**Background**

A small maker prints and packs educational kits and sells them through hobby and school dealers. It wants an egg drawing plotter: a table-top robot that turns a hen's egg and draws on it with a felt pen, from a file on a computer. Buyers assemble the kit at workshops.

**Goals**

- Take hen's eggs 42 to 47 mm wide and 54 to 62 mm long, of up to 75 g, blown or whole.
- Take ordinary felt pens 9 to 11 mm thick, of up to 10 g, and lift the pen between strokes.
- On a 57 mm egg, draw all round a band at least 35 mm long.
- Move in steps of 0.1 mm or less on the shell. Strokes that arrive from opposite sides should meet within 0.3 mm.
- Turn the egg once in 4 s or less.
- Let the user change an egg for one of the same size without tools.

**Constraints**

- 100 kits a year.
- Stand on 300 x 300 mm of table at any setting, loose leads aside.
- Weigh at most 1.2 kg with egg and pen.
- Run from a 12 V adapter with a 5.5 x 2.1 mm barrel plug, on 10 W while drawing. Drawings come over USB.
- Pulling the supply plug must stop all motion, even with the computer connected.
- Motors and electronics that can fail should be types that hobby dealers stock.
- Indoor use, 15 to 30 °C, with plots of up to an hour.
- The maker's printers take rigid filament only, and a run this small carries no moulding tools.
- Buyers have hand tools and do no soldering.

# The design

**What the egg and the pen ask for**

The forces are small. A pen in a light holder presses on the shell with about 0.2 N. At a friction of 0.5 and a radius of 24 mm, that drags the egg with 2.4 N mm. A 75 g egg that sits 2 mm off centre adds 1.5 N mm. The harder demands are fine steps, little play, and settings for eggs of different sizes.

**Swinging the pen, not sliding it**

A carriage could slide a vertical pen along the egg. On a 45 x 57 mm egg, 21.5 mm from the middle, the shell slopes by 42° and has dropped 7.7 mm. The nib would scrape on its side there. An arm that swings about a level axis across the egg tilts the pen with the shell: at 42° of swing it stands nearly square to it.

The height of that axis matters. At the egg's own height, the distance to the shell grows from 22.5 to 26.1 mm over this band. With the axis 9 mm lower it only goes from 31.5 to 32.1 mm, so the pen hardly moves in its hinge. The pen head must therefore be adjustable in height.

**A cross of rods**

A solid aluminium base of 250 x 250 x 5 mm would weigh 0.84 kg and still need slides for the settings. Six aluminium rods of 6 mm are frame and slides at once, and weigh about 70 g. Two of 200 mm carry the egg's motor and tailstock, two of 165 mm cross above them, and two of 80 mm stand upright for the pen head. They are drawn 6061 bar, sawn to length.

The long rods also act as the spring that holds the egg. A thrust of 8 N, 56.5 mm above them, bends the pair over 116.5 mm: 452 x 116.5 / (69,000 x 127) = 0.006 rad, or 0.34 mm at the egg. Printed rods, some 35 times softer, would yield about 12 mm.

The uprights stand 59 mm apart, so the swing motor's 0.19 N m puts only 3.2 N on each. The head and arm, about 0.4 kg, have their centre some 10 mm behind the foot's rear edge, a tipping moment of 4 kg mm. The egg side, about 0.42 kg and 90 mm in front of that edge, holds it down with 38, or 25 with the frame fully in.

**Sockets that let go, and two clamps**

Rod ends push into slit sockets reamed to 5.93 mm. They spring open by up to 0.07 mm and pull off by hand. Where the two level pairs cross, a block has two jaws and a single M3 screw, which locks both directions. The pen motor's plate slides on the uprights, and a second screw pinches its left sleeve.

**Holding and turning the egg**

The egg lies between two cups. Soft cups can't be printed here, so both are rigid and each carries a silicone O-ring, 12 x 2.5 mm. At 8 N and a radius of about 7 mm, one ring passes 0.5 x 8 x 7 = 28 N mm, seven times the drag. A jammed egg slips before the motor stalls.

The tail cup turns on a 685 bearing at the end of an M5 rod with a knob. A sprung plunger would load faster, but needs a spring and a guide; the bending rods already give the spring. Backing off about 6 mm, or eight turns, frees the egg.

**Motors without gears**

The egg needs endless rotation, which a hobby servo lacks. The swing needs 0.18° for 0.1 mm at 32 mm, finer than such a servo holds. Both axes get a 40 mm NEMA 17 stepper, driven directly at sixteenth steps of 0.1125°. That is 0.046 mm on a 47 mm egg, and 0.079 mm for a nib 40 mm from the swing axis. Gears would add backlash.

At 1 A peak, a motor of 0.4 N m at 1.5 A holds 0.4 x 1 / 1.5 / √2 = 0.19 N m, and an estimated 0.14 running. The egg needs 0.004. The arm, servo, holder and pen weigh about 45 g; with their centre about 60 mm out and 56° over, they need 0.44 x 60 x sin 56° = 22 N mm, or 0.02 N m.

**Lifting the pen**

The pen falls by its own weight and so follows an uneven shell. An SG90 micro servo on the arm only raises it, by a printed cam under the holder. Holder and pen weigh about 25 g with their centre some 40 mm from the hinge: 10 N mm. The cam pushes about 8.5 mm from the hinge with 1.2 N, at a lever of 14 mm from the servo's axis. That takes 0.017 N m of the servo's 0.06.

Play in this hinge shows in the drawing. A ground 3 mm dowel runs in lugs reamed to 3.03 mm, and a 0.9 N spring removes the end float. The dowel can tilt by 0.03 / 26 either way. The nib lies 49.5 mm ahead and 30.5 mm below, 58 mm away in all, so it moves by 0.07 mm either way.

**Fifteen printed shapes**

Moulds are ruled out, and the slit sockets and captive nuts would take many set-ups to mill. All fittings are printed in PETG, which softens near 80 °C. Most bores that matter are reamed or drilled afterwards. Threads are steel nuts laid in slots or pockets, so no screw pulls on a thread in printed plastic, except the small tapping screws of servo and boards and the hook on the holder.

**Boards and supply**

An Arduino Uno compatible controller stands on a carrier pushed over the pen motor's rear cap. A stock CNC shield on it takes two A4988 drivers. A shield of the maker's own would need fewer wires, but no dealer could replace it. The servo can draw 0.65 A when stalled; from 12 V the controller's linear regulator would turn 0.65 x 7 = 4.6 W into heat. A 5 V converter module, taped on top of the carrier, therefore feeds the servo. The barrel socket is taped under the carrier and feeds shield and module by screw terminals; 15 N on the plug loads its 30 x 9 mm of foam tape with 0.06 N/mm². The shield keeps its 12 V apart from the controller, which runs on USB, so USB power can't reach the drives. A motor's plug that is turned round on the shield only reverses the motor. The leads lie in loose loops with slack for the settings.

**Assembly and service**

The egg motor goes on its stand with its cup, then the long rods, block, cross rods, feet and uprights. Arm, boards and motor are joined on the plate, which slides on from above. The tailstock follows, then the last foot and the pen. The shield comes soldered; the 12 V wires and two of the servo's are clamped in screw terminals. Pulling off the long foot and loosening the post's set screw frees the tailstock; the head lifts off its uprights once the pinch screw is loose.

At assembly the swing axis stands at 75 mm. For a 45 x 57 mm egg the user lowers it by 16, raises the pen by 25, and moves the frame 2 in and the block 3 toward the tail.

**Check against the brief**

- Eggs: met by travel. The tail screw backs off 20 mm, against 5 for the longest egg and 6 to free it. The swing axis can be set down to 52 mm. Friction at the rings, 2 x 0.5 x 8 = 8 N, carries a 75 g egg's 0.74 N. The extreme shapes are to be tested. Blown eggs aren't shown: half a turn of the knob adds up to 9 N, so their crushing load must be tested and the turns limited.
- Pens: met; the vee and screw take 8 to 12 mm, and the cam lifts the nib about 6 mm off the shell.
- Band: met, 43 mm of the 51 between the cups.
- Steps: met, 0.079 mm at the worst.
- Meeting strokes: to be tested. The hinge alone uses 0.13 mm of the 0.3.
- Turn: met, 3.2 s at 112°/s.
- Egg change without tools: met. A different width may need a screwdriver for the head's height.
- Table: met for what stands on it, 276 x 244 mm with the tailstock and its screw fully out. While drawing on a 57 mm egg it takes about 270 mm, as the pen's top leans out past the egg motor. Swung by hand to 56° with the tailstock far out, the pen's top overhangs the 300 mm by some 40; the maker has yet to say whether that counts, and if so the swing and post need nearer stops.
- Mass: met by estimate, 0.9 kg.
- Power: about 9 W while drawing, 0.3 W of it over USB, an estimate to be measured. With the servo stalled, 0.89 A x 12 V = 10.7 W from the adapter.
- Adapter and data: met, by a 5.5 x 2.1 mm socket under the carrier and USB-C on the controller.
- Supply plug: met for the drives; only the logic stays on over USB. To be tested for the arm: without current, only the swing motor's detent and friction hold its weight, and it may sink when it leans far over. The 22 N mm it needs at 56° is above the usual detent of 15 to 20, so if friction doesn't make up the difference, a counterweight must be added.
- Dealer parts: met for motors, servo, controller, drivers, CNC shield, converter module and barrel socket.
- Hand tools and no soldering: met, though the dowel and bearing go in best with a small vice.
- Rigid filament and no moulds: met. For 100 kits a year, two a week, the printing hours aren't worked out yet.
- An hour's plot: to be tested at 30 °C. With about 3 W in each motor, 0.01 m² of case and 10 W/m²K, the case comes to some 60 °C; if the PETG creeps there, the drivers must be set lower.

Some weaknesses stay open. The plate's pinch screw must stay at 0.15 N m, because more strains the printed layers; the kit needs a driver that limits it. The block's screw frees two settings at once. There is no home switch, so the user centres the arm by hand and lost steps go unnoticed; whether to add one is a question for the maker. The leads have no clips, and need some to keep clear of the arm. Swapped 12 V wires would destroy the drivers, so the workshop checks them before the plug goes in, until a diode is added at the shield's terminals.

design.py (build123d, millimetres) builds the pieces and their assembly, and ends with product, the parts list, where each made piece names the folder of its shop programs. Its other words: bodies: what moves as one, the first standing still; joins: how the copies of a body hold; joints: a tree, each at 0 in the pose drawn; after: joints that move first; holds_by: the pair that keeps a setting, or hand, or load; stops: copies that meet at the end of a range; followers: pushed along until they touch; springs: their two ends; cables: drawn only; order: each copy with the way it comes from, and how far; show: about six seconds of the product at work; comes_out: pulls right out; yearly: how many are made in a year; spec: the ratings, loads, sizes and flows of such a product; drives: what moves each axis; tools: tool points with their payload. Part 1 of 3:

FILE: design.py
"""Eggbot77, EH20 edition: an egg plotter of printed fittings on a cross of aluminium rods.

X runs along the egg axis, Y along the pen motor's shaft, Z up; the origin is on the floor under the crossing block.
"""

from math import cos, radians, sin, sqrt, tan

from build123d import *


# ---- Axes and pose
EGG_Z = 68
SWING_Z = 75
SWING_POSE = 7
SWING_LIMIT = 56
LIFT_POSE = 21
LIFT_LIMIT = 35

# ---- Rods and their sockets
ROD_D, ROD_CHAMFER = 6, 0.4
ROD_PITCH = 20
LONG_ROD, CROSS_ROD, UPRIGHT_ROD = 200, 165, 80
LONG_Z, CROSS_Z = 11.5, 18.5
ROD_BORE = 5.93  # reamed; a slit socket springs open by 0.03 to 0.07 on the drawn rod (h9), and pulls off again by hand
RELIEF_D, RELIEF_L = 6.4, 4  # a socket's stiff, closed end stands clear of the rod
SLIDE_D = 6.1  # bores that slide on the rods
SLEEVE_D = 13.5
SOCKET_L, SOCKET_DEPTH = 21, 19
SLIT = 0.8
LEAD_IN = 0.5
EDGE = 0.5
PLAY = 0.2

# ---- Toes, common to all feet: half profiles (across, up), from the inner end along the underside to the top
TOE_OUT, TOE_IN, TOE_H = 30, 15, 4.2
PAD_W, PAD_T = TOE_OUT - TOE_IN, 1
TOE = [(TOE_IN, TOE_H), (TOE_IN, PAD_T), (TOE_OUT, PAD_T), (TOE_OUT, TOE_H)]
LOW_LEG = [(ROD_PITCH / 2, LONG_Z), (ROD_PITCH / 2, 5), *TOE, (TOE_IN, LONG_Z)]
HIGH_LEG = [(0, 10), (2, 10), (7, 6.5), *TOE, (15.5, 14.5), (0, 16.5)]
LONG_FOOT_W, CROSS_FOOT_W = 15, 18
CROSS_FOOT_L, CROSS_FOOT_DEPTH = 19, 17
WEB_H = 4

# ---- NEMA 17 stepper
MOTOR_W, MOTOR_L = 42.3, 40
CAP_L, CAP_CORNER = 8.5, 4
CORE_L, CORE_W, CORE_CORNER, CORE_BLEND = MOTOR_L - 2 * CAP_L, 42, 6, 3
MOTOR_PITCH = 31
PILOT_D, PILOT_H = 22, 2
SHAFT_D, SHAFT_L, SHAFT_FLAT, FLAT_L = 5, 24, 2, 15
CAP_HOLE_D = 9
YOKE_R, COIL_ROOM = 18, 5
POLES, POLE_W, POLE_ANGLE, POLE_TEETH = 8, 4, 41, 6
BORE_R, SHOE_R, AIR_GAP = 13, 14.6, 0.15
ROTOR_TEETH, TOOTH_GAP, TOOTH_H = 50, 0.8, 0.6
MAGNET_D, MAGNET_L, ROTOR_L, COLLAR_D = 22, 1, 22, 7
COIL_R0, COIL_R1, COIL_BUILD = 14.8, 17.2, 3
FORMER_T, FORMER_H = 0.6, 4
MOTOR_BEARING = (5, 8.5, 9, 16, 5)  # 625: bore, inner ring, outer ring's bore, outside, width
BALL_D, BALL_CIRCLE_D = 2.8, 10
BEARING_BOSS_D, REAR_FLOOR, WAVE_T = 20, 1.3, 0.5
REAR_BEARING_Z = -MOTOR_L + REAR_FLOOR + WAVE_T
TIE_L, TIE_SINK, TIE_HOLE_D = 32, 2.6, 3.2
PORT_W, PORT_H, PORT_OUT, PORT_BOARD_T = 16, 5.5, 5, 1  # JST PH, six ways
PORT_WAYS, PORT_PITCH, WINDING_WAYS = 6, 2, (1, 4, 3, 6)  # one winding ends on ways 1 and 4, the other on 3 and 6; 2 and 5 are blank
PORT_PLUG = (13.8, 7, 3.3)
PORT_PLUG_IN = 4.5
PORT_Z = -CAP_L - CORE_L - (PORT_H - PORT_BOARD_T) / 2

# ---- Motor seats (NEMA 17)
CRADLE = MOTOR_W / 2 + PLAY
PILOT_HOLE_D = 22.5
M2_CLEAR, M3_CLEAR, M3_HEAD_ROOM = 2.2, 3.4, 6.2
MOTOR_SCREW_L, MOTOR_SCREW_GRIP = 8, 3.8
PLATE_CORNER = 2.5
CHEESE_HEAD, DRIVER_SLOT = (5.5, 2), 0.8  # ISO 1207 M3
WASHER_M3, WASHER_ROOM_D = (3.2, 7, 0.5), 7.4  # ISO 7089
SQUARE_NUT_W, SQUARE_NUT_H = 8, 3  # M3, as sold for slotted profiles

# ---- Egg motor stand
STAND_X = -44.5
STAND_T, STAND_HALF, STAND_TOP = 6, 23.3, 89.5
CHEEK_L = 20
NECK_HALF, NECK_T, NECK_Z0, NECK_Z1, NECK_BLEND = 10.5, 13, 9.5, 36, 2
STAND_SLOT = (5.5, 15, 41)  # width, from, to
LONG_ROD_X = STAND_X - SOCKET_DEPTH
LONG_FOOT_X = LONG_ROD_X + LONG_ROD - SOCKET_DEPTH

# ---- Crossing block
BLOCK_W, BLOCK_H, BLOCK_Z, BLOCK_R = 35, 20.5, 6.5, 1.5
BLOCK_SLIT = 1.5
BLOCK_SCREW_L, BLOCK_SINK, BLOCK_MOUTH_D = 20, 4, 9  # tightened to 0.15 N m
BELLY_W, BELLY_H = 32, 3.5  # stiffens the lower jaw, and holds the nut
JAW_BOSS_D, JAW_BOSS_H = 13.6, 3.5
LOWER_CUT, UPPER_CUT = 45, 15  # slopes of the cuts that free the jaws

# ---- Tower foot and pen motor plate
CROSS_ROD_Y = -77
CROSS_FOOT_Y = CROSS_ROD_Y + CROSS_FOOT_DEPTH
TOWER_Y = CROSS_ROD_Y + CROSS_ROD - SOCKET_DEPTH
TOWER_LEG_Y, TOWER_WALL = 2, 4
UPRIGHT_X, UPRIGHT_Y, UPRIGHT_Z = 29.5, 83.5, 3
UPRIGHT_BOSS_D, UPRIGHT_SOCKET_H = 14, 20
PLATE_Y = UPRIGHT_Y - UPRIGHT_BOSS_D / 2
PLATE_T, PLATE_HALF, PLATE_UP, PLATE_DOWN = 5, 24.5, 22, 26.5
PLATE_CHEEK_L = 14
PLATE_SLEEVE_Z, PLATE_SLEEVE_L = -23, 16
PINCH_OFF, PINCH_EAR, PINCH_SEAT, PINCH_NUT_AT, PINCH_SCREW_L = 6.5, 11.5, 5, 3.4, 12  # from the left upright's axis; tightened to 0.15 N m
PINCH_BORE, PINCH_SLIT = 6.05, 1.2  # the left sleeve is reamed close and slit wide, so that it grips its rod before the ears meet
PLATE_PINCH = Pos(-UPRIGHT_X, UPRIGHT_Y - PLATE_Y + PINCH_OFF, PLATE_SLEEVE_Z + PLATE_SLEEVE_L / 2) * Rot(0, -90, 0)

# ---- Tailstock
POST_X = 72
POST_L, COLUMN_L, COLUMN_HALF, HEAD_D = 20, 16, 7, 19
GUSSET_T, GUSSET_HALF, GUSSET_TOP = 5, 11.5, 55
POST_SLOT = (5, 17, 56)  # width, from, to
LOCK_BOSS, LOCK_NUT_R, LOCK_SCREW_L = (9, 9.5, 9.5), 4.3, 6
POST_LOCK = Pos(LOCK_BOSS[0] / 2, ROD_PITCH / 2, LONG_Z) * Rot(-60, 0, 0)
TAIL_D, TAIL_PITCH, TAIL_ROD, TAIL_GUIDE_D, TAIL_CLEAR = 5, 0.8, 100, 5.1, 5.4
TAIL_BEARING = (5, 6.9, 7.3, 11, 5)  # 685
SHIELD_RECESS, RACE_WALL = 0.3, 0.9
KNOB_X, KNOB_T, KNOB_POSE = 130, 10, 1
LOBE_R, LOBE_D, LOBE_HOLE_D, SPOKE_W = 20, 11.5, 7, 6.5
KNOB_HUB_W, KNOB_BOSS = 14, 1.6
KNOB_FLOOR, NUT_WEB = 1.8, 2.4
NUT_M2, NUT_M3, NUT_M4, NUT_M5, THIN_NUT_M5 = (2, 4, 1.6), (3, 5.5, 2.4), (4, 7, 3.2), (5, 8, 4.7), (5, 8, 2.5)  # thread, across flats, height
THIN_NUT_M3 = (3, 5.5, 1.5)
NUT_PLAY, NYLOC_H = 0.3, 2.2
TAPPING_D, TAPPING_L, TAPPING_PILOT, TAPPING_CLEAR = 2.2, 9.5, 1.7, 2.5  # thread-forming screws for plastics

# ---- Egg and cups
EGG_X, EGG_R, EGG_BLUNT, EGG_POINT = 2, 22.5, 27.5, 29.5
CUP_D, CUP_NECK_D, CUP_LIP = 24, 14, 1.5
SEAT_RING_D, SEAT_CORD, SEAT_LIP = 12, 2.5, 0.35  # the printer takes no soft filament, so the cups are rigid and the egg lies on an O-ring in each
SEAT_RING_Z, CUP_GAP = 0.4, 0.6  # the ring's middle beyond the egg's pole, and the air between cup and shell
DRIVE_CUP_X, DRIVE_CUP_L, DRIVE_NECK_L = -43, 20.5, 9.5
DRIVE_POLE = EGG_X - EGG_BLUNT - DRIVE_CUP_X
DRIVE_STEP = STAND_X - STAND_T + SHAFT_L - FLAT_L - DRIVE_CUP_X  # where the shaft's flat begins
CUP_SCREW_Z, CUP_SCREW_L, CUP_NUT_R = 13, 6, 3.1  # in the cone, whose thick wall bears the nut
CUP_NUT_ROOM = 2.1  # for an ISO 4035 M3 nut, which is up to 1.8 high
TAIL_CUP_X, TAIL_CUP_L, TAIL_NECK_L = 48.5, 20, 7.5
TAIL_POLE = TAIL_CUP_X - EGG_X - EGG_POINT
BEARING_SEAT_D, BEARING_SINK = 10.95, 1.2
NUT_ROOM_D, NUT_ROOM_END, DIMPLE_D, DIMPLE_DEPTH = 9.7, 11.5, 10, 1.5

# ---- Swing arm: origin on the shaft, in the arm's back face
ARM_Y = 64
ARM_W, ARM_T = 19.5, 4.6
HUB_D, HUB_L, HUB_HOLE_D = 18.4, 12, 2.5
HUB_NICK, HUB_NICK_Z = (3, 1, 0.6), -3.8
HUB_BORE_D, HUB_BORE_L, HUB_SCREW_Y, HUB_NUT_Z, SET_SCREW_L = 5.2, 7, -3.3, -3.8, 6
WINDOW_R, WINDOW_Z = 7, (16, 33)
FORK_W, FORK_GAP, FORK_L, FORK_Z, FORK_H, FORK_R = 28, 18.8, 15.5, 55, 9, 6
HINGE_Y, HINGE_Z = -11, 59.5
HINGE_MOUTH_D, HINGE_MOUTH_L = 4.5, 1.2
HINGE_PIN_D, HINGE_PIN_L, HINGE_BORE, HINGE_PRESS_D = 3, 26, 3.03, 2.97  # ISO 2338 m6: it runs in the lugs, and is tight in the holder
RIB_T, RIB_H = 3.5, 8.4
BRACKET_X, BRACKET_T, BRACKET_EAR, BRACKET_BOSS_L = -FORK_W / 2, 4.7, 5, 7.7

# ---- SG90 micro servo: origin under the output, in the base; it stands on end, with the output uppermost
SERVO_Y, SERVO_Z = -11.5, 42
SERVO_W, SERVO_L, SERVO_H = 11.8, 22.2, 22
SERVO_MID = (SERVO_L - SERVO_W) / 2
TAB_L, TAB_Z, TAB_T, TAB_PITCH, TAB_HOLE_D = 32.2, 16, 2.5, 27.6, 2.3
TOWER_H, IDLER_D = 26.5, 5.5
SPLINE_D, SPLINE_TEETH, SPLINE_DEPTH, SPLINE_TOP, JOURNAL_L = 4.8, 20, 0.2, 29.2, 4
HORN_TOP, HORN_HUB_D, HORN_HUB_L, HORN_T, HORN_L, HORN_TIP_D = 31, 7, 4, 1.5, 14.5, 4
HORN_HOLES, HORN_PITCH, HORN_HOLE_D = 5, 2, 1
HORN_SINK_D, HORN_SINK, HORN_SCREW_L = 4.4, 1, 5
HORN_POSE = 24  # below level, toward the egg
SERVO_X = BRACKET_X - TAB_Z - TAB_T

# ---- Lift cam: a ring on the horn's arm, and a band that winds over it and doubles back into a finger
CAM_AT, CAM_SCREW_L, CAM_PIN_D = 10.5, 6, 1.5
CAM_Y, CAM_Z = SERVO_Y - CAM_AT * cos(radians(HORN_POSE)), SERVO_Z - CAM_AT * sin(radians(HORN_POSE))
CAM_T, CAM_RECESS = 5, 2
RING_AT, RING_D, RING_HOLLOW_D = (-2, -1.3), 15, 11.4
BAND_W, BAND_START, BAND_R, BAND_ARC, BAND_RUN = 3, (4.8, -1.5), 11, 100, 5
HAIRPIN_R, HAIRPIN_ARC = 2.4, 168
HORN_PLAY = 0.15

# ---- Pen holder: origin on the hinge, nose toward -Y
HOLDER_L, HOLDER_W, HOLDER_H, HEEL_TOP = 68.5, 18, 10, 3.5
PEN_AT, PEN_ROOM_W, PEN_ROOM_END = 49.5, 12.5, 58
CLAMP_NUT_AT, CLAMP_SCREW_L, M4_CLEAR = 61, 20, 4.3
RECESS_X, RECESS_W, RECESS_FROM, RECESS_TO, RECESS_DEPTH = 3.5, 4, 3.5, 21, 2.5
THRUST_D, THRUST_L = 6, (FORK_GAP - HOLDER_W) / 2
SPRING_D, SPRING_WIRE, SPRING_COILS, SPRING_FREE, SPRING_L, SPRING_ROOM_D = 4.2, 0.3, 6, 10, 5.4, 4.8  # 0.9 N
BAND_SCREW_AT, BAND_SCREW_L, BAND_SCREW_OUT, BAND_PILOT = 10, 10, 4, 1.5

# ---- Felt pen: origin at the tip
PEN_D, PEN_DROP, PEN_L = 10.2, 55.5, 159
PEN_DOWN = 26.2  # until it meets the egg
NIB_L, NIB_D, NIB_TIP_D = 9, 5, 1.2
PEN_STEPS = [(5.8, 14.5), (8.6, 19.5), (PEN_D, 140)]  # diameter, up to
CAP_FROM, PEN_CAP_D, PEN_CAP_TOP_D, CAP_BAND, CAP_FLUTES, FLUTE_W = 124.5, 11.4, 10, 6, 12, 1

# ---- Board carrier: origin on the motor's axis, in its rear face
CARRIER_GRIP, CARRIER_FLOOR, FLANGE_T = 8, 5.6, 2
CARRIER_LEFT, CARRIER_RIGHT, CARRIER_UP, CARRIER_DOWN = 24, 27, 24, 23
CARRIER_SCREW_Y, CARRIER_SCREW_L = -4, 4
CARRIER_VENT_D = 30
BOSS_D, BOSS_H = 6, 3.6
SPACER_D, SPACER_L = 5, 3

# ---- Boards (Arduino Uno R3 outline, holes and headers): X runs up from the socket end, Y toward the tailstock
PITCH, PIN_W, PCB_T = 2.54, 0.64, 1.6
CONTACT_GRIP = 0.04  # by which a socket's contacts are narrower than their pins
UNO_L, UNO_W, UNO_DOWN = 68.58, 53.34, 39.5
UNO_OUTLINE = [(0, 0), (66.04, 0), (66.04, 2.54), (UNO_L, 5.08), (UNO_L, 37.85), (66.04, 40.39), (66.04, 51.82), (64.52, UNO_W), (0, UNO_W)]
UNO_HOLES, UNO_HOLE_D = [(13.97, 2.54), (15.24, 50.8), (66.04, 7.62), (66.04, 35.56)], 3.2
UNO_ROWS = {"power": (27.94, 2.54, 8), "analog": (50.8, 2.54, 6), "low": (45.72, 50.8, 8), "high": (18.8, 50.8, 10)}  # first pin, ways
USB_AT, USB_SIZE, USB_MOUTH = (-0.5, 38.1), (7.4, 9, 3.2), (6.2, 8.3, 2.5)  # USB type C, from its mouth
USB_PLUG, USB_PLUG_GAP, USB_PLUG_NOSE = (5.5, 12, 18), 0.5, 2.5  # right-angled
JACK_AT, JACK_SIZE, JACK_BORE, JACK_PIN = (4.9, 7.9), (13.4, 9, 10.6), 6.3, 2
CHIP_AT, CHIP_SIZE = (46.4, 16.4), (35.5, 10, 7.5)
SOCKET_H, HEADER_H, PIN_UP, PLUG_L = 8.5, 2.5, 6, 14
DRIVER_ROWS, DRIVER_WAYS = 12.7, 8
DRIVER_SIZE = (15.2, 20.3)
SEATS = [(17.78, 29.85), (17.78, 6.35), (38.1, 29.85), (38.1, 6.35)]  # first pin of each driver seat: pen, egg, two spare
MOTOR_HEADER_OFF = (16.51, 5.08)
JUMPER_OFF, JUMPER_H = (5.08, 10.16), 6
SINK_W, SINK_H, SINK_BASE, SINK_FINS, FIN_T, DRIVER_CHIP = 9, 5, 1.2, 4, 1, (5, 5, 1)
IO_HEADER_AT, END_STOP_HEADER_AT = (63.8, 6.6), (60.96, 45.04)
SERVO_HEADER_AT = (59.69, 30.96)
MOTOR_WAYS, SERVO_WAYS = 4, 2  # the servo's signal goes to an end stop's pair of pins
TERMINAL_AT, TERMINAL_SIZE, TERMINAL_PITCH, TERMINAL_WIRE, TERMINAL_SCREW = (6, 20.32), (8, 10.2, 10), 5.08, 3, (3.8, 2)  # wires enter 3 above the board
CONVERTER_SIZE, CONVERTER_COIL = (50, 22, PCB_T), (12, 12, 8)
INLET_SIZE, INLET_END = (14, 12, 38), 9  # barrel socket with screw terminals at its far end
TAPE, TAPE_BACK = (30, 9, 1), 1.5  # holds converter and barrel socket on the carrier, in front of its bosses
BARREL_D, BARREL_PIN, BARREL_L = 5.5, 2.1, 9.5  # DC plug 5.5 x 2.1
DC_PLUG_D, DC_PLUG_H, DC_TAIL_D, DC_TAIL_L = 9.5, 11, 7, 18

XYZ_MIN = (Align.CENTER, Align.CENTER, Align.MIN)
XYZ_MAX = (Align.CENTER, Align.CENTER, Align.MAX)
SIDES = (-1, 1)
DOWN = (0, 0, -1)


# ---------------------------------------------------------------- shared features


def both_sides(half):
    """A closed outline from its right half."""
    return half + [(-u, v) for u, v in reversed(half) if u]


def turned(profile):
    """A solid of revolution about Z, from points (radius, z)."""
    with BuildPart() as solid:
        with BuildSketch(Plane.XZ):
            Polygon(*profile, align=None)
        revolve(axis=Axis.Z)
    return solid.part


def bore(mouth, into, d, depth, through=False):
    """The cutter for a hole with a lead-in at its mouth, and at its far end too if it runs through."""
    r = d / 2
    far = [(r, depth - LEAD_IN), (r + LEAD_IN, depth)] if through else [(r, depth)]
    return Plane(mouth, z_dir=into) * turned([(0, 0), (r + LEAD_IN, 0), (r, LEAD_IN), *far, (0, depth)])


def rod_socket(mouth, into, depth, slit):
    """The cutter for a blind socket that springs on its rod, with its slit toward that side."""
    r, grip = ROD_BORE / 2, depth - RELIEF_L
    with BuildPart() as cutter:
        add(turned([(0, 0), (r + LEAD_IN, 0), (r, LEAD_IN), (r, grip), (RELIEF_D / 2, grip + LEAD_IN), (RELIEF_D / 2, depth), (0, depth)]))
        Box(SLEEVE_D, SLIT, depth - RELIEF_L / 2, align=(Align.MIN, Align.CENTER, Align.MIN))
    return Plane(mouth, x_dir=slit, z_dir=into) * cutter.part


def slot_cutter(mouth_x, slot, depth):
    """The cutter for an upright slot along -X, with a chamfer at its mouth."""
    width, low, high = slot
    with BuildPart() as cutter:
        with BuildSketch(Plane.YZ.offset(mouth_x)):
            add(upright_slot(*slot))
        extrude(amount=-depth)
        with BuildSketch(Plane.YZ.offset(mouth_x)):
            add(upright_slot(width + 2 * EDGE, low - EDGE, high + EDGE))
        extrude(amount=-EDGE, taper=45)
    return cutter.part


def toe_edges(part, across):
    """The upper edges of the toes' tips."""
    return [edge for edge in part.edges() if all(abs(abs(Vector(v).dot(across.direction)) - TOE_OUT) < 1e-3 and abs(v.Z - TOE_H) < 1e-3 for v in edge.vertices())]


def clipped_square(width, corner):
    with BuildSketch() as face:
        Rectangle(width, width)
        chamfer(face.vertices(), corner)
    return face.sketch


def d_section(d, flat):
    """A shaft's section with its flat toward -Y."""
    with BuildSketch() as face:
        Circle(d / 2)
        with Locations((0, -flat)):
            Rectangle(d, d, align=(Align.CENTER, Align.MAX), mode=Mode.SUBTRACT)
    return face.sketch


def nut_slot(nut, reach):
    """A captive nut's outline, with its way out along +X."""
    with BuildSketch() as face:
        RegularPolygon((nut[1] + NUT_PLAY) / 2, 6, major_radius=False)
        Rectangle(reach, nut[1] + NUT_PLAY, align=(Align.MIN, Align.CENTER))
    return face.sketch


def low_legs():
    with BuildSketch() as face:
        Polygon(*LOW_LEG, align=None)
        mirror(about=Plane.YZ)
    return face.sketch


def sleeve_pair(height):
    with BuildSketch() as face:
        with Locations((0, height)), GridLocations(ROD_PITCH, 0, 2, 1):
            Circle(SLEEVE_D / 2)
    return face.sketch


def upright_slot(width, low, high):
    with BuildSketch() as face:
        with Locations((0, (low + high) / 2)):
            SlotOverall(high - low, width, rotation=90)
    return face.sketch


# ---------------------------------------------------------------- frame


def make_rod(length):
    with BuildPart() as rod:
        Cylinder(ROD_D / 2, length, align=XYZ_MIN)
        chamfer(rod.edges().filter_by(GeomType.CIRCLE), ROD_CHAMFER)
    return rod.part


def make_long_rod():
    return make_rod(LONG_ROD)


def make_cross_rod():
    return make_rod(CROSS_ROD)


def make_upright_rod():
    return make_rod(UPRIGHT_ROD)


def make_motor_stand():
    """Origin on the floor, in the face toward the egg."""
    shelf = EGG_Z - CRADLE
    with BuildPart() as stand:
        with BuildSketch(Plane.YZ):
            add(low_legs())
            add(sleeve_pair(LONG_Z))
        extrude(amount=-SOCKET_L)
        with BuildSketch(Plane.YZ) as neck:
            Polygon(*both_sides([(NECK_HALF, NECK_Z0), (NECK_HALF, NECK_Z1)]), align=None)
            add(sleeve_pair(LONG_Z))
            fillet(neck.vertices().filter_by_position(Axis.Y, LONG_Z + ROD_D, NECK_Z1 - 1), NECK_BLEND)
        extrude(amount=-NECK_T)
        with BuildSketch(Plane.YZ) as head:
            Polygon(*both_sides([(NECK_HALF, NECK_Z1), (STAND_HALF, shelf), (STAND_HALF, STAND_TOP)]), align=None)
            fillet(head.vertices().group_by(Axis.Y)[-1], PLATE_CORNER + 1)
        extrude(amount=-CHEEK_L)
        chamfer(stand.faces().sort_by(Axis.X)[-1].outer_wire().edges().filter_by_position(Axis.Z, NECK_Z1, STAND_TOP + 1), EDGE)
        chamfer(toe_edges(stand, Axis.Y), EDGE)
        # The cradle for the motor, between two cheeks that taper upward
        with Locations((-STAND_T, 0, shelf)):
            Box(CHEEK_L, 2 * CRADLE, 2 * MOTOR_W, align=(Align.MAX, Align.CENTER, Align.MIN), mode=Mode.SUBTRACT)
        with BuildSketch(Plane.XZ):
            Polygon((-CHEEK_L, shelf), (-STAND_T, STAND_TOP - PLATE_CORNER), (-STAND_T, STAND_TOP), (-CHEEK_L, STAND_TOP), align=None)
        extrude(amount=STAND_HALF, both=True, mode=Mode.SUBTRACT)
        add(slot_cutter(0, STAND_SLOT, CHEEK_L), mode=Mode.SUBTRACT)
        # NEMA 17 seat
        add(bore((0, 0, EGG_Z), (-1, 0, 0), PILOT_HOLE_D, STAND_T, through=True), mode=Mode.SUBTRACT)
        with Locations(Plane.YZ.location * Pos(0, EGG_Z)), GridLocations(MOTOR_PITCH, MOTOR_PITCH, 2, 2):
            CounterBoreHole(M3_CLEAR / 2, M3_HEAD_ROOM / 2, STAND_T - MOTOR_SCREW_GRIP, STAND_T)
        # The sockets are slit from below
        for side in SIDES:
            add(rod_socket((0, side * ROD_PITCH / 2, LONG_Z), (-1, 0, 0), SOCKET_DEPTH, DOWN), mode=Mode.SUBTRACT)
    return stand.part


def make_long_foot():
    """Origin on the floor, in the sockets' mouths; the rods come from -X."""
    with BuildPart() as foot:
        with BuildSketch(Plane.YZ):
            add(sleeve_pair(LONG_Z))
        extrude(amount=SOCKET_L)
        chamfer(foot.edges().filter_by(GeomType.CIRCLE), EDGE)
        with BuildSketch(Plane.YZ.offset(SOCKET_L / 2)):
            add(low_legs())
            with Locations((0, LONG_Z + 1)):
                Rectangle(ROD_PITCH, WEB_H)
        extrude(amount=LONG_FOOT_W / 2, both=True)
        chamfer(toe_edges(foot, Axis.Y), EDGE)
        for side in SIDES:  # slit from below
            add(rod_socket((0, side * ROD_PITCH / 2, LONG_Z), (1, 0, 0), SOCKET_DEPTH, DOWN), mode=Mode.SUBTRACT)
    return foot.part


def make_cross_foot():
    """Origin on the floor, in the sockets' mouths; the rods come from +Y."""
    with BuildPart() as foot:
        with BuildSketch(Plane.XZ):
            add(sleeve_pair(CROSS_Z))
        extrude(amount=CROSS_FOOT_L)
        chamfer(foot.edges().filter_by(GeomType.CIRCLE).group_by(Axis.Y)[0], EDGE)
        with BuildSketch(Plane.XZ):
            Polygon(*both_sides(HIGH_LEG), align=None)
        extrude(amount=CROSS_FOOT_W)
        chamfer(toe_edges(foot, Axis.X), EDGE)
        for side in SIDES:  # slit from below
            add(rod_socket((side * ROD_PITCH / 2, 0, CROSS_Z), (0, -1, 0), CROSS_FOOT_DEPTH, DOWN), mode=Mode.SUBTRACT)
    return foot.part


def make_foot_pad():
    with BuildPart() as pad:
        Box(PAD_W, PAD_W, PAD_T, align=XYZ_MIN)
    return pad.part


def make_crossing_block():
    """Origin in the middle of the body's underside. Two jaws hinge on a middle plate, and the one screw draws both onto their rods."""
    lower, upper = LONG_Z - BLOCK_Z, CROSS_Z - BLOCK_Z
    with BuildPart() as block:
        Box(BLOCK_W, BLOCK_W, BLOCK_H, align=XYZ_MIN)
        fillet(block.edges().filter_by(Axis.Z) + block.edges().group_by(Axis.Z)[-1], BLOCK_R)
        with BuildSketch():
            Rectangle(BELLY_W, BELLY_W)
        extrude(amount=-BELLY_H, taper=45)
        for side in SIDES:
            add(bore((BLOCK_W / 2, side * ROD_PITCH / 2, lower), (-1, 0, 0), SLIDE_D, BLOCK_W, through=True), mode=Mode.SUBTRACT)
            add(bore((side * ROD_PITCH / 2, BLOCK_W / 2, upper), (0, -1, 0), SLIDE_D, BLOCK_W, through=True), mode=Mode.SUBTRACT)
        with Locations((0, 0, lower)):
            Box(BLOCK_W, ROD_PITCH, BLOCK_SLIT, mode=Mode.SUBTRACT)
        with Locations((0, 0, upper)):
            Box(ROD_PITCH, BLOCK_W, BLOCK_SLIT, mode=Mode.SUBTRACT)
        # The lower jaw is cut free at the back and the upper one on the left, so that no wall takes the screw's force from the rods
        with Locations(Pos(0, ROD_PITCH / 2, lower) * Rot(-LOWER_CUT, 0, 0)):
            Box(BLOCK_W, ROD_PITCH, SLIT, align=(Align.CENTER, Align.MIN, Align.CENTER), mode=Mode.SUBTRACT)
        with Locations(Pos(-ROD_PITCH / 2, 0, upper) * Rot(0, -UPPER_CUT, 0)):
            Box(ROD_PITCH, BLOCK_W, SLIT, align=(Align.MAX, Align.CENTER, Align.CENTER), mode=Mode.SUBTRACT)
        # A cone on each jaw carries the screw's load, and reaches into a hollow of the middle plate
        jaws = (Pos(0, 0, lower - BLOCK_SLIT / 2), Pos(0, 0, upper + BLOCK_SLIT / 2) * Rot(180, 0, 0))
        for rise, mode in ((BLOCK_SLIT, Mode.SUBTRACT), (0, Mode.ADD)):
            with Locations(*jaws), Locations((0, 0, rise)):
                Cone(JAW_BOSS_D / 2, JAW_BOSS_D / 2 - JAW_BOSS_H, JAW_BOSS_H, align=XYZ_MIN, mode=mode)
        with Locations((0, 0, BLOCK_H)):
            CounterBoreHole(M3_CLEAR / 2, WASHER_ROOM_D / 2, BLOCK_SINK)
            CounterSinkHole(M3_CLEAR / 2, BLOCK_MOUTH_D / 2, counter_sink_angle=90)
        Box(SQUARE_NUT_W + NUT_PLAY, SQUARE_NUT_W + NUT_PLAY, BELLY_H, align=XYZ_MAX, mode=Mode.SUBTRACT)
    return block.part


def make_tower_foot():
    """Origin on the floor, in the mouths of the level sockets; the cross rods come from -Y."""
    upright = UPRIGHT_Y - TOWER_Y
    back = upright + UPRIGHT_BOSS_D / 2
    with BuildPart() as foot:
        with BuildSketch(Plane.XZ):
            add(sleeve_pair(CROSS_Z))
        extrude(amount=-back)
        with BuildSketch(Plane.XZ.offset(-TOWER_LEG_Y)):
            Polygon(*both_sides(HIGH_LEG), align=None)
        extrude(amount=TOWER_LEG_Y - back)
        with BuildSketch(Plane.XZ.offset(-back)):
            with Locations((0, CROSS_Z)):
                Rectangle(ROD_PITCH, SLEEVE_D)
        extrude(amount=TOWER_WALL)
        with Locations((0, upright, PAD_T)), GridLocations(2 * UPRIGHT_X, 0, 2, 1):
            Cylinder(UPRIGHT_BOSS_D / 2, UPRIGHT_SOCKET_H - PAD_T, align=XYZ_MIN)
        with BuildSketch(Plane.XY.offset(PAD_T)):  # flats at the back, to print on
            with Locations((0, upright)), GridLocations(2 * UPRIGHT_X, 0, 2, 1):
                RegularPolygon(UPRIGHT_BOSS_D / 2, 8, major_radius=False, rotation=22.5)
            split(bisect_by=Plane.XZ.offset(-upright - UPRIGHT_BOSS_D / 2 * sin(radians(45))), keep=Keep.BOTTOM)
        extrude(amount=UPRIGHT_SOCKET_H - PAD_T)
        for side in SIDES:
            add(rod_socket((side * ROD_PITCH / 2, 0, CROSS_Z), (0, 1, 0), SOCKET_DEPTH, (0, 0, 1)), mode=Mode.SUBTRACT)
            add(rod_socket((side * UPRIGHT_X, upright, UPRIGHT_SOCKET_H), DOWN, UPRIGHT_SOCKET_H - UPRIGHT_Z, (0, -1, 0)), mode=Mode.SUBTRACT)
    return foot.part


def make_motor_plate():
    """Origin on the pen motor's axis, in the face toward the egg."""
    upright = UPRIGHT_Y - PLATE_Y
    with BuildPart() as plate:
        with BuildSketch(Plane.XZ):
            half = [(PLATE_HALF - 1, -PLATE_DOWN), (PLATE_HALF, 1 - PLATE_DOWN), (PLATE_HALF, PLATE_UP - PLATE_CORNER), (PLATE_HALF - PLATE_CORNER, PLATE_UP)]
            Polygon(*both_sides(half), align=None)
        extrude(amount=-PLATE_CHEEK_L)
        with BuildSketch(Plane.YZ):
            Polygon((PLATE_T, PLATE_UP), (PLATE_T, PLATE_UP - PLATE_CORNER), (PLATE_CHEEK_L, PLATE_SLEEVE_Z + PLATE_SLEEVE_L), (PLATE_CHEEK_L, PLATE_UP), align=None)
        extrude(amount=PLATE_HALF, both=True, mode=Mode.SUBTRACT)
        with BuildSketch(Plane.XY.offset(PLATE_SLEEVE_Z)):
            with Locations((0, upright)):
                SlotCenterToCenter(2 * UPRIGHT_X, UPRIGHT_BOSS_D)
            with Locations((-CRADLE, upright)):  # ears behind the left sleeve
                Rectangle(UPRIGHT_X + UPRIGHT_BOSS_D / 2 - CRADLE, PINCH_EAR, align=(Align.MAX, Align.MIN))
        extrude(amount=PLATE_SLEEVE_L)
        with Locations((0, PLATE_T, -CRADLE)):
            Box(2 * CRADLE, PLATE_CHEEK_L, 2 * MOTOR_W, align=(Align.CENTER, Align.MIN, Align.MIN), mode=Mode.SUBTRACT)
        # NEMA 17 seat; the screws' diagonal is counterbored
        with Locations(Plane.XZ):
            Hole(PILOT_HOLE_D / 2, PLATE_T)
            with GridLocations(MOTOR_PITCH, MOTOR_PITCH, 2, 2):
                Hole(M3_CLEAR / 2, PLATE_T)
            with Locations([(side * MOTOR_PITCH / 2, side * MOTOR_PITCH / 2) for side in SIDES]):
                Hole(M3_HEAD_ROOM / 2, PLATE_T - MOTOR_SCREW_GRIP)
        # Both sleeves are slit at the back
        for side, d, slit in zip(SIDES, (PINCH_BORE, SLIDE_D), (PINCH_SLIT, SLIT)):
            add(bore((side * UPRIGHT_X, upright, PLATE_SLEEVE_Z), (0, 0, 1), d, PLATE_SLEEVE_L, through=True), mode=Mode.SUBTRACT)
            with Locations((side * UPRIGHT_X, upright, PLATE_SLEEVE_Z)):
                Box(slit, PINCH_EAR, PLATE_SLEEVE_L, align=(Align.CENTER, Align.MIN, Align.MIN), mode=Mode.SUBTRACT)
        # A screw through the ears pinches the left one, and so locks the height; its square nut lies in a slot
        with Locations(PLATE_PINCH * Pos(0, 0, UPRIGHT_BOSS_D / 2)):
            CounterBoreHole(M3_CLEAR / 2, WASHER_ROOM_D / 2, UPRIGHT_BOSS_D / 2 - PINCH_SEAT, UPRIGHT_BOSS_D + 2)
        with Locations(PLATE_PINCH * Pos(0, -(SQUARE_NUT_W + NUT_PLAY) / 2, -PINCH_NUT_AT)):
            Box(SQUARE_NUT_W + NUT_PLAY, PINCH_EAR, SQUARE_NUT_H + NUT_PLAY, align=(Align.CENTER, Align.MIN, Align.MAX), mode=Mode.SUBTRACT)
    return plate.part


# ---------------------------------------------------------------- tailstock, cups and egg


def make_tail_post():
    """Origin on the floor, in the face toward the egg."""
    with BuildPart() as post:
        with BuildSketch(Plane.YZ):
            add(sleeve_pair(LONG_Z))
            with Locations((0, EGG_Z)):
                Circle(HEAD_D / 2)
        extrude(amount=POST_L)
        chamfer(post.edges().filter_by(GeomType.CIRCLE).group_by(Axis.X)[-1], EDGE)
        with BuildSketch(Plane.YZ):
            add(low_legs())
            Polygon(*both_sides([(COLUMN_HALF, LONG_Z - 1), (COLUMN_HALF, EGG_Z)]), align=None)
        extrude(amount=COLUMN_L)
        with BuildSketch(Plane.YZ):
            Polygon(*both_sides([(GUSSET_HALF, LONG_Z + ROD_D - 1), (COLUMN_HALF, GUSSET_TOP)]), align=None)
        extrude(amount=GUSSET_T)
        chamfer(toe_edges(post, Axis.Y), EDGE)
        with Locations(POST_LOCK):
            Box(*LOCK_BOSS, align=XYZ_MIN)
        add(slot_cutter(COLUMN_L, POST_SLOT, COLUMN_L), mode=Mode.SUBTRACT)
        # The tail screw's nut is captive in a slot from the back
        with BuildSketch(Plane.YZ.offset(NUT_WEB)):
            with Locations((0, EGG_Z)):
                add(nut_slot(NUT_M5, HEAD_D))
        extrude(amount=NUT_M5[2] + NUT_PLAY, mode=Mode.SUBTRACT)
        with Locations(Plane.YZ.location * Pos(0, EGG_Z)):
            Hole(TAIL_GUIDE_D / 2)
        for side in SIDES:
            add(bore((POST_L, side * ROD_PITCH / 2, LONG_Z), (-1, 0, 0), SLIDE_D, POST_L, through=True), mode=Mode.SUBTRACT)
        # A nylon-tipped set screw locks the post; its nut is captive under the boss's roof
        with Locations(POST_LOCK):
            Cylinder(M3_CLEAR / 2, LOCK_BOSS[2], align=XYZ_MIN, mode=Mode.SUBTRACT)
        with BuildSketch(Plane(POST_LOCK).offset(LOCK_NUT_R)):
            add(nut_slot(NUT_M3, LOCK_BOSS[0]), rotation=180)
        extrude(amount=NUT_M3[2] + NUT_PLAY, mode=Mode.SUBTRACT)
    return post.part


def make_knob():
    """Origin on the axis, in the spokes' face toward the post."""
    with BuildPart() as knob:
        with BuildSketch():
            with PolarLocations(0, 3):
                Polygon((0, -SPOKE_W / 2), (LOBE_R, -LOBE_D / 2), (LOBE_R, LOBE_D / 2), (0, SPOKE_W / 2), align=None)
            with PolarLocations(LOBE_R, 3):
                Circle(LOBE_D / 2)
        extrude(amount=KNOB_T)
        with BuildSketch(Plane.XY.offset(-KNOB_BOSS)):
            RegularPolygon(KNOB_HUB_W / 2, 6, major_radius=False, rotation=30)
        extrude(amount=KNOB_BOSS + KNOB_T)
        with PolarLocations(LOBE_R, 3):
            Hole(LOBE_HOLE_D / 2)
        chamfer(knob.faces().sort_by(Axis.Z)[-1].edges(), EDGE)
        # A nut lies in a slot between two spokes, and a second one clamps the web against it
        with BuildSketch(Plane.XY.offset(NUT_WEB)):
            add(nut_slot(NUT_M5, KNOB_HUB_W), rotation=-60)
        extrude(amount=NUT_M5[2] + NUT_PLAY, mode=Mode.SUBTRACT)
        Hole(TAIL_CLEAR / 2, KNOB_T - KNOB_FLOOR + 2 * PLAY)
    return knob.part


def make_cup(length, neck, pole, egg_half):
    """A cup on Z, neck down, whose hollow follows an egg with its pole at that height. The O-ring snaps in behind a lip."""
    ring, ring_z = SEAT_RING_D / 2 + SEAT_CORD, pole + SEAT_RING_Z
    floor, lip = ring_z - SEAT_CORD / 2, ring_z + SEAT_CORD / 2 * tan(radians(45 / 2))
    with BuildPart() as cup:
        with BuildSketch(Plane.XZ):
            Polygon((0, 0), (CUP_NECK_D / 2, 0), (CUP_NECK_D / 2, neck), (CUP_D / 2, length - CUP_LIP), (CUP_D / 2, length), (0, length), align=None)
            with Locations((0, pole - CUP_GAP + egg_half)):
                Ellipse(EGG_R, egg_half, mode=Mode.SUBTRACT)
            Polygon((0, floor), (ring, floor), (ring, lip), (ring - SEAT_LIP, lip + SEAT_LIP), (ring - SEAT_LIP, length), (0, length), align=None, mode=Mode.SUBTRACT)
        revolve(axis=Axis.Z)
    return cup.part


def make_drive_cup():
    with BuildPart() as cup:
        add(make_cup(DRIVE_CUP_L, DRIVE_NECK_L, DRIVE_POLE, EGG_BLUNT))
        # NEMA 17 shaft: its flat keys the cup, which stops on the flat's step; an M3 set screw in a captive nut holds it there
        add(bore((0, 0, 0), (0, 0, 1), HUB_BORE_D, DRIVE_STEP), mode=Mode.SUBTRACT)
        with BuildSketch():
            add(d_section(HUB_BORE_D, SHAFT_FLAT + (HUB_BORE_D - SHAFT_D) / 2))
        extrude(amount=DRIVE_CUP_L, mode=Mode.SUBTRACT)
        with Locations(Pos(0, 0, CUP_SCREW_Z) * Rot(90, 0, 0)):
            Cylinder(M3_CLEAR / 2, CUP_NECK_D, align=XYZ_MIN, mode=Mode.SUBTRACT)
        with BuildSketch(Plane.XZ.offset(CUP_NUT_R)):  # the nut drops in from the hollow, inside the O-ring
            with Locations((0, CUP_SCREW_Z)):
                add(nut_slot(THIN_NUT_M3, DRIVE_CUP_L - CUP_SCREW_Z), rotation=90)
        extrude(amount=CUP_NUT_ROOM, mode=Mode.SUBTRACT)
    return cup.part


def make_tail_cup():
    with BuildPart() as cup:
        add(make_cup(TAIL_CUP_L, TAIL_NECK_L, TAIL_POLE, EGG_POINT))
        # A 685 bearing is pressed in up to a shoulder; a floor shuts the room for the rod's end and its nut off from the egg
        add(bore((0, 0, 0), (0, 0, 1), BEARING_SEAT_D, BEARING_SINK + TAIL_BEARING[4]), mode=Mode.SUBTRACT)
        Cylinder(NUT_ROOM_D / 2, NUT_ROOM_END, align=XYZ_MIN, mode=Mode.SUBTRACT)
        with Locations((0, 0, TAIL_POLE + SEAT_RING_Z - SEAT_CORD / 2)):  # room for a more pointed egg
            Hole(DIMPLE_D / 2, DIMPLE_DEPTH)
    return cup.part


def make_seat_ring():
    with BuildPart() as ring:
        Torus((SEAT_RING_D + SEAT_CORD) / 2, SEAT_CORD / 2)
    return ring.part


def make_egg():
    with BuildPart() as egg:
        with BuildSketch(Plane.XZ):
            with BuildLine():
                EllipticalCenterArc((0, 0), EGG_R, EGG_POINT, start_angle=0, arc_size=90)
                EllipticalCenterArc((0, 0), EGG_R, EGG_BLUNT, start_angle=270, arc_size=90)
                Line((0, -EGG_BLUNT), (0, EGG_POINT))
            make_face()
        revolve(axis=Axis.Z)
    return egg.part


# ---------------------------------------------------------------- pen arm


def make_swing_arm():
    jaw_high = SERVO_Z + SERVO_W / 2 + PLAY
    jaw_low = jaw_high - SERVO_L - 2 * PLAY
    ears = [(SERVO_Y, SERVO_Z - SERVO_MID + side * TAB_PITCH / 2) for side in SIDES]
    boss_r = (HINGE_Y - ears[1][0]) * sin(radians(LIFT_LIMIT)) + (HINGE_Z - ears[1][1]) * cos(radians(LIFT_LIMIT)) - HOLDER_H / 2
    with BuildPart() as arm:
        with BuildSketch(Plane.XZ):
            Rectangle(ARM_W, FORK_Z, align=(Align.CENTER, Align.MIN))
            Circle(ARM_W / 2)
            with Locations([(0, z) for z in WINDOW_Z]):
                RegularPolygon(WINDOW_R, 6, mode=Mode.SUBTRACT)
        extrude(amount=ARM_T)
        with BuildSketch(Plane.XZ):
            Circle(HUB_D / 2)
        extrude(amount=HUB_L)
        chamfer(arm.faces().sort_by(Axis.Y)[0].edges(), EDGE)
        # Fork for the pen holder
        with BuildSketch(Plane.YZ) as lug:
            with Locations((0, FORK_Z)):
                Rectangle(FORK_L, FORK_H, align=(Align.MAX, Align.MIN))
            fillet(lug.vertices().group_by(Axis.X)[0].sort_by(Axis.Y)[-1], FORK_R)
        extrude(amount=FORK_W / 2, both=True)
        with Locations((0, -ARM_T, FORK_Z)):
            Box(FORK_GAP, FORK_L, FORK_H, align=(Align.CENTER, Align.MAX, Align.MIN), mode=Mode.SUBTRACT)
        # Rib along the left edge, and the bracket that the SG90 servo's tabs are screwed to
        with Locations((-ARM_W / 2, 0, 0)):
            Box(RIB_T, RIB_H, jaw_low, align=(Align.MIN, Align.MAX, Align.MIN))
        with BuildSketch(Plane.YZ.offset(BRACKET_X)):
            front = SERVO_Y - BRACKET_EAR / 2 - EDGE
            Polygon((0, jaw_low - 2 * BRACKET_EAR), (0, FORK_Z), (front, FORK_Z), (front, jaw_low - BRACKET_EAR / 2), (SERVO_Y - 1, jaw_low - BRACKET_EAR), align=None)
        extrude(amount=BRACKET_T)
        with BuildSketch(Plane.YZ.offset(BRACKET_X)):  # bosses for the screws; the upper one stops the raised holder
            with Locations(ears):
                Circle(boss_r)
            with Locations(ears[0]):
                Rectangle(-SERVO_Y, 2 * boss_r, align=(Align.MIN, Align.CENTER))
        extrude(amount=BRACKET_BOSS_L)
        with Locations((BRACKET_X, SERVO_Y + SERVO_W / 2 + PLAY, jaw_low)):
            Box(BRACKET_BOSS_L, SERVO_W + 2 * PLAY, jaw_high - jaw_low, align=(Align.MIN, Align.MAX, Align.MIN), mode=Mode.SUBTRACT)
        with Locations(Plane.YZ.offset(BRACKET_X)), Locations(ears):
            Hole(TAPPING_PILOT / 2, BRACKET_BOSS_L)
        # The hinge pin runs in both lugs, which are reamed in line
        add(bore((-FORK_W / 2, HINGE_Y, HINGE_Z), (1, 0, 0), HINGE_BORE, FORK_W), mode=Mode.SUBTRACT)
        with Locations(Plane.YZ.offset(FORK_W / 2).location * Pos(HINGE_Y, HINGE_Z)):
            Hole(HINGE_MOUTH_D / 2, HINGE_MOUTH_L)
        # NEMA 17 shaft with its flat, and an M3 set screw from below in a captive nut
        with BuildSketch(Plane.XZ):
            add(d_section(HUB_BORE_D, SHAFT_FLAT + (HUB_BORE_D - SHAFT_D) / 2))
        extrude(amount=HUB_BORE_L, mode=Mode.SUBTRACT)
        with Locations(Plane.XZ):
            Hole(HUB_HOLE_D / 2, HUB_L)
        with Locations(Plane.XZ.offset(HUB_L).location * Pos(0, HUB_NICK_Z)):
            Box(*HUB_NICK, align=XYZ_MAX, mode=Mode.SUBTRACT)
        with Locations((0, HUB_SCREW_Y, 0)):
            Cylinder(M3_CLEAR / 2, ARM_W, align=XYZ_MAX, mode=Mode.SUBTRACT)
        with BuildSketch(Plane.XY.offset(HUB_NUT_Z)):
            with Locations((0, HUB_SCREW_Y)):
                add(nut_slot(NUT_M3, ARM_T), rotation=90)
        extrude(amount=-NUT_M3[2] - NUT_PLAY, mode=Mode.SUBTRACT)
    return arm.part

def make_pen_holder():
    """The heel's lower corner meets the arm when the holder is level."""
    room, half = -HINGE_Y - ARM_T, HOLDER_H / 2
    vee = PEN_AT - PEN_D / sqrt(2)
    with BuildPart() as holder:
        with BuildSketch(Plane.YZ):
            Polygon((-HOLDER_L, -half), (room, -half), (HEEL_TOP, half), (-HOLDER_L, half), align=None)
        extrude(amount=HOLDER_W / 2, both=True)
        chamfer(holder.edges().filter_by(Axis.Y), EDGE)
        # The clamp screw presses the pen into a 90 degree vee
        with BuildSketch():
            Polygon(*both_sides([(PEN_ROOM_W / 2, -PEN_ROOM_END), (PEN_ROOM_W / 2, -vee - PEN_ROOM_W / 2), (0, -vee)]), align=None)
        extrude(amount=half, both=True, mode=Mode.SUBTRACT)
        with BuildSketch(Plane.XZ.offset(CLAMP_NUT_AT)):
            add(nut_slot(NUT_M4, half), rotation=90)
        extrude(amount=NUT_M4[2] + NUT_PLAY, mode=Mode.SUBTRACT)
        with Locations(Plane.XZ.offset(HOLDER_L)):
            Hole(M4_CLEAR / 2, HOLDER_L - PEN_AT)
        with Locations((RECESS_X, -RECESS_FROM, half)):
            Box(RECESS_W, RECESS_TO - RECESS_FROM, RECESS_DEPTH, align=(Align.CENTER, Align.MAX, Align.MAX), mode=Mode.SUBTRACT)
        # A light spring in a pocket on the left keeps a collar against the right lug, so that the holder has no end float
        with BuildSketch(Plane.YZ.offset(HOLDER_W / 2)):
            Circle(THRUST_D / 2)
        extrude(amount=THRUST_L)
        add(bore((-HOLDER_W / 2, 0, 0), (1, 0, 0), SPRING_ROOM_D, SPRING_L - THRUST_L), mode=Mode.SUBTRACT)
        with Locations(Plane.YZ):
            Cylinder(HINGE_PRESS_D / 2, FORK_GAP, mode=Mode.SUBTRACT)
        with Locations(Plane.YZ.offset(HOLDER_W / 2).location * Pos(-BAND_SCREW_AT, 0)):
            Hole(BAND_PILOT / 2, BAND_SCREW_L - BAND_SCREW_OUT + 1)
    return holder.part


def make_hinge_spring():
    with BuildPart() as spring:
        Cylinder(SPRING_D / 2, SPRING_L, align=XYZ_MIN)
        Hole(SPRING_D / 2 - SPRING_WIRE)
    return spring.part


def horn_outline(play=0.0):
    with BuildSketch() as face:
        with BuildLine():
            Polyline((0, HORN_HUB_D / 2 - EDGE + play), (HORN_L, HORN_TIP_D / 2 + play), (HORN_L, -HORN_TIP_D / 2 - play), (0, EDGE - HORN_HUB_D / 2 - play), close=True)
        make_face()
        Circle(HORN_HUB_D / 2 + play)
        with Locations((HORN_L, 0)):
            Circle(HORN_TIP_D / 2 + play)
    return face.sketch


def make_lift_cam():
    """Origin on its screw, in the face toward the servo. The finger ends where it meets the raised holder."""
    hinge = Vector(HINGE_Y - CAM_Y, HINGE_Z - CAM_Z)
    up = Vector(sin(radians(LIFT_POSE)), cos(radians(LIFT_POSE)))
    with BuildPart() as cam:
        with BuildSketch():
            with BuildLine():
                spiral = JernArc(BAND_START, (0, 1), BAND_R, BAND_ARC)
                run = Line(spiral @ 1, spiral @ 1 + (spiral % 1) * BAND_RUN)
                hairpin = JernArc(run @ 1, run % 1, HAIRPIN_R, -HAIRPIN_ARC)
                finger = ((hinge - hairpin @ 1).dot(up) - (HOLDER_H + BAND_W) / 2) / (hairpin % 1).dot(up)
                Line(hairpin @ 1, hairpin @ 1 + (hairpin % 1) * finger)
                offset(amount=BAND_W / 2)
            make_face()
            with Locations(RING_AT):
                Circle(RING_D / 2)
        extrude(amount=CAM_T)
        with Locations((*RING_AT, CAM_T)):
            Hole(RING_HOLLOW_D / 2, CAM_RECESS)
        with BuildSketch():  # the SG90 horn's arm lies in a pocket, which keys the cam
            with Locations((SERVO_Y - CAM_Y, SERVO_Z - CAM_Z)):
                add(horn_outline(HORN_PLAY), rotation=180 + HORN_POSE)
        extrude(amount=HORN_T, mode=Mode.SUBTRACT)
        Hole(M2_CLEAR / 2)
        with PolarLocations(HORN_L - CAM_AT, 1, start_angle=180 + HORN_POSE):  # a spare hole over the horn's last one
            Hole(CAM_PIN_D / 2)
    return cam.part


# ---------------------------------------------------------------- board carrier and shield


def carrier_holes():
    """The Uno's four holes on the carrier, as (x, z)."""
    return [(y - UNO_W / 2, x - UNO_DOWN) for x, y in UNO_HOLES]


def make_board_carrier():
    with BuildPart() as carrier:
        with BuildSketch(Plane.XZ.offset(-CARRIER_FLOOR)) as flange:
            with Locations((0, UNO_L / 2 - UNO_DOWN)):
                Rectangle(2 * CARRIER_RIGHT + 1, UNO_L + 1)
            chamfer(flange.vertices(), 1)
        extrude(amount=-FLANGE_T)
        with BuildSketch(Plane.XZ.offset(-CARRIER_FLOOR)):
            with Locations(carrier_holes()):
                Circle(BOSS_D / 2)
        extrude(amount=BOSS_H)
        with BuildSketch(Plane.XZ.offset(-CARRIER_FLOOR)) as socket:
            with Locations((-CARRIER_LEFT, -CARRIER_DOWN)):
                Rectangle(CARRIER_LEFT + CARRIER_RIGHT, CARRIER_DOWN + CARRIER_UP, align=Align.MIN)
            chamfer(socket.vertices(), 1)
        extrude(amount=CARRIER_FLOOR + CARRIER_GRIP)
        # Socket for the rear cap of a NEMA 17 motor, with a notch for its plug and a vent behind it
        with BuildSketch(Plane.XZ):
            add(clipped_square(MOTOR_W + 2 * PLAY, CAP_CORNER))
            Rectangle(CARRIER_LEFT, PORT_W + 1, align=(Align.MAX, Align.CENTER))
        extrude(amount=CARRIER_GRIP, mode=Mode.SUBTRACT)
        with Locations(Plane.XZ):
            Hole(CARRIER_VENT_D / 2)
        with Locations(Plane.XZ.offset(-CARRIER_FLOOR)), Locations(carrier_holes()):
            Hole(TAPPING_PILOT / 2, BOSS_H)
        # An M3 set screw in a captive nut bears on the motor's cap
        with Locations(Plane.YZ.offset(CARRIER_RIGHT).location * Pos(CARRIER_SCREW_Y, 0)):
            Hole(M3_CLEAR / 2, CARRIER_RIGHT - MOTOR_W / 2)
        with BuildSketch(Plane.YZ.offset(MOTOR_W / 2)):
            with Locations((CARRIER_SCREW_Y, 0)):
                RegularPolygon((NUT_M3[1] + NUT_PLAY) / 2, 6, major_radius=False, rotation=30)
        extrude(amount=NUT_M3[2] + NUT_PLAY, mode=Mode.SUBTRACT)
    return carrier.part


def make_board_spacer():
    with BuildPart() as spacer:
        Cylinder(SPACER_D / 2, SPACER_L, align=XYZ_MIN)
        Hole(TAPPING_CLEAR / 2)
    return spacer.part


def make_stepper_shield():
    with BuildPart() as shield:
        with BuildSketch():
            Polygon(*UNO_OUTLINE, align=None)
        extrude(amount=PCB_T)
    return shield.part


# ---------------------------------------------------------------- bought: steppers (front face at z = 0, shaft up, plug toward -Y)


def stepper_cap(floor_room):
    """A cap's blank from z = 0 to CAP_L, open upward, with the boss for its bearing."""
    with BuildPart() as cap:
        with BuildSketch():
            add(clipped_square(MOTOR_W, CAP_CORNER))
        extrude(amount=CAP_L)
        with BuildSketch(Plane.XY.offset(CAP_L)):
            RegularPolygon(YOKE_R, POLES, major_radius=False, rotation=180 / POLES)
        extrude(amount=-COIL_ROOM, mode=Mode.SUBTRACT)
        Cylinder(BEARING_BOSS_D / 2, floor_room + MOTOR_BEARING[4], align=XYZ_MIN)
    return cap.part


def make_stepper_front_cap():
    with BuildPart() as cap:
        add(Rot(180, 0, 0) * stepper_cap(EDGE))
        Cylinder(PILOT_D / 2, PILOT_H, align=XYZ_MIN)
        Cylinder(MOTOR_BEARING[3] / 2, CAP_L, align=XYZ_MAX, mode=Mode.SUBTRACT)
        Hole(CAP_HOLE_D / 2)
        with GridLocations(MOTOR_PITCH, MOTOR_PITCH, 2, 2):
            Hole(3 / 2)  # M3
    return cap.part


def make_stepper_rear_cap():
    """Origin in the motor's rear face."""
    with BuildPart() as cap:
        add(stepper_cap(REAR_FLOOR + WAVE_T))
        with Locations((0, 0, REAR_FLOOR)):
            Cylinder(MOTOR_BEARING[3] / 2, CAP_L, align=XYZ_MIN, mode=Mode.SUBTRACT)
        Hole(CAP_HOLE_D / 2)
        with Locations(Rot(180, 0, 0)), GridLocations(MOTOR_PITCH, MOTOR_PITCH, 2, 2):
            CounterBoreHole(M3_CLEAR / 2, M3_HEAD_ROOM / 2 - PLAY, TIE_SINK)
        with Locations((0, -SHOE_R, CAP_L)):
            Box(PORT_W, MOTOR_W, PORT_H, align=(Align.CENTER, Align.MAX, Align.MAX), mode=Mode.SUBTRACT)
    return cap.part


def make_stepper_stator():
    """Origin in the middle of the stack."""
    with BuildPart() as stator:
        with BuildSketch():
            Circle(SHOE_R)
            with PolarLocations(SHOE_R, POLES, start_angle=180 / POLES):
                Rectangle(POLE_W, SHOE_R * radians(360 / POLES - POLE_ANGLE), mode=Mode.SUBTRACT)
            with PolarLocations((BORE_R + YOKE_R + 1) / 2, POLES):
                Rectangle(YOKE_R + 1 - BORE_R, POLE_W)
            Circle(BORE_R, mode=Mode.SUBTRACT)
            with PolarLocations(0, POLES), PolarLocations(BORE_R, POLE_TEETH - 1, -(POLE_TEETH - 2) * 180 / ROTOR_TEETH, (POLE_TEETH - 1) * 360 / ROTOR_TEETH):
                Rectangle(2 * TOOTH_H, TOOTH_GAP, mode=Mode.SUBTRACT)
            with BuildSketch() as yoke:
                add(clipped_square(CORE_W, CORE_CORNER))
                fillet(yoke.vertices(), CORE_BLEND)
                RegularPolygon(YOKE_R, POLES, major_radius=False, rotation=180 / POLES, mode=Mode.SUBTRACT)
                with GridLocations(MOTOR_PITCH, MOTOR_PITCH, 2, 2):
                    Circle(TIE_HOLE_D / 2, mode=Mode.SUBTRACT)
        extrude(amount=CORE_L / 2, both=True)
    return stator.part


def make_stepper_coil():
    """The coil of the pole on +X."""
    with BuildPart() as coil:
        with BuildSketch(Plane.YZ.offset(COIL_R0)):
            RectangleRounded(POLE_W + 2 * COIL_BUILD, CORE_L + 2 * (FORMER_T + COIL_BUILD), COIL_BUILD)
            Rectangle(POLE_W, CORE_L + 2 * FORMER_T, mode=Mode.SUBTRACT)
        extrude(amount=COIL_R1 - COIL_R0)
    return coil.part


def make_stepper_former():
    """Origin on the end of the stack."""
    with BuildPart() as former:
        with BuildSketch():
            RegularPolygon(YOKE_R, POLES, major_radius=False, rotation=180 / POLES)
            RegularPolygon(YOKE_R - FORMER_T, POLES, major_radius=False, rotation=180 / POLES, mode=Mode.SUBTRACT)
            with PolarLocations(SHOE_R - FORMER_T / 2, POLES):
                Rectangle(FORMER_T, POLE_W + 2 * COIL_BUILD)
        extrude(amount=FORMER_H)
        with BuildSketch():
            with PolarLocations((SHOE_R + YOKE_R - FORMER_T) / 2, POLES):
                Rectangle(YOKE_R - SHOE_R, POLE_W)
        extrude(amount=FORMER_T)
    return former.part


def make_stepper_rotor():
    """Shaft, magnet and two toothed halves, half a tooth apart."""
    middle, radius = -MOTOR_L / 2, BORE_R - AIR_GAP
    with BuildPart() as rotor:
        with Locations((0, 0, REAR_BEARING_Z)):
            Cylinder(SHAFT_D / 2, SHAFT_L - REAR_BEARING_Z, align=XYZ_MIN)
        chamfer(rotor.edges().sort_by(Axis.Z)[-1], ROD_CHAMFER)
        with Locations((0, -SHAFT_FLAT, SHAFT_L)):
            Box(SHAFT_D, SHAFT_D, FLAT_L, align=(Align.CENTER, Align.MAX, Align.MAX), mode=Mode.SUBTRACT)
        with Locations((0, 0, -MOTOR_BEARING[4])):
            Cylinder(COLLAR_D / 2, -REAR_BEARING_Z - 2 * MOTOR_BEARING[4], align=XYZ_MAX)
        with Locations((0, 0, middle)):
            Cylinder(MAGNET_D / 2, MAGNET_L)
        for side in SIDES:
            with BuildSketch(Plane.XY.offset(middle + side * MAGNET_L / 2)):
                Circle(radius)
                with PolarLocations(radius, ROTOR_TEETH, start_angle=side * 90 / ROTOR_TEETH):
                    Rectangle(2 * TOOTH_H, TOOTH_GAP, mode=Mode.SUBTRACT)
            extrude(amount=side * (ROTOR_L - MAGNET_L) / 2)
    return rotor.part


def make_stepper_terminal():
    """The little board that the coils end on."""
    with BuildPart() as board:
        with Locations((0, -SHOE_R, -CAP_L - CORE_L - PORT_H)):
            Box(PORT_W, MOTOR_W / 2 + PORT_OUT - SHOE_R, PORT_BOARD_T, align=(Align.CENTER, Align.MAX, Align.MIN))
    return board.part


def make_stepper_socket():
    """Origin in the socket's mouth."""
    with BuildPart() as socket:
        Box(PORT_W, PORT_OUT + 1, PORT_H - PORT_BOARD_T, align=(Align.CENTER, Align.MIN, Align.CENTER))
        Box(PORT_PLUG[0] - CONTACT_GRIP, 2 * PORT_PLUG_IN, PORT_PLUG[2] - CONTACT_GRIP, mode=Mode.SUBTRACT)
    return socket.part
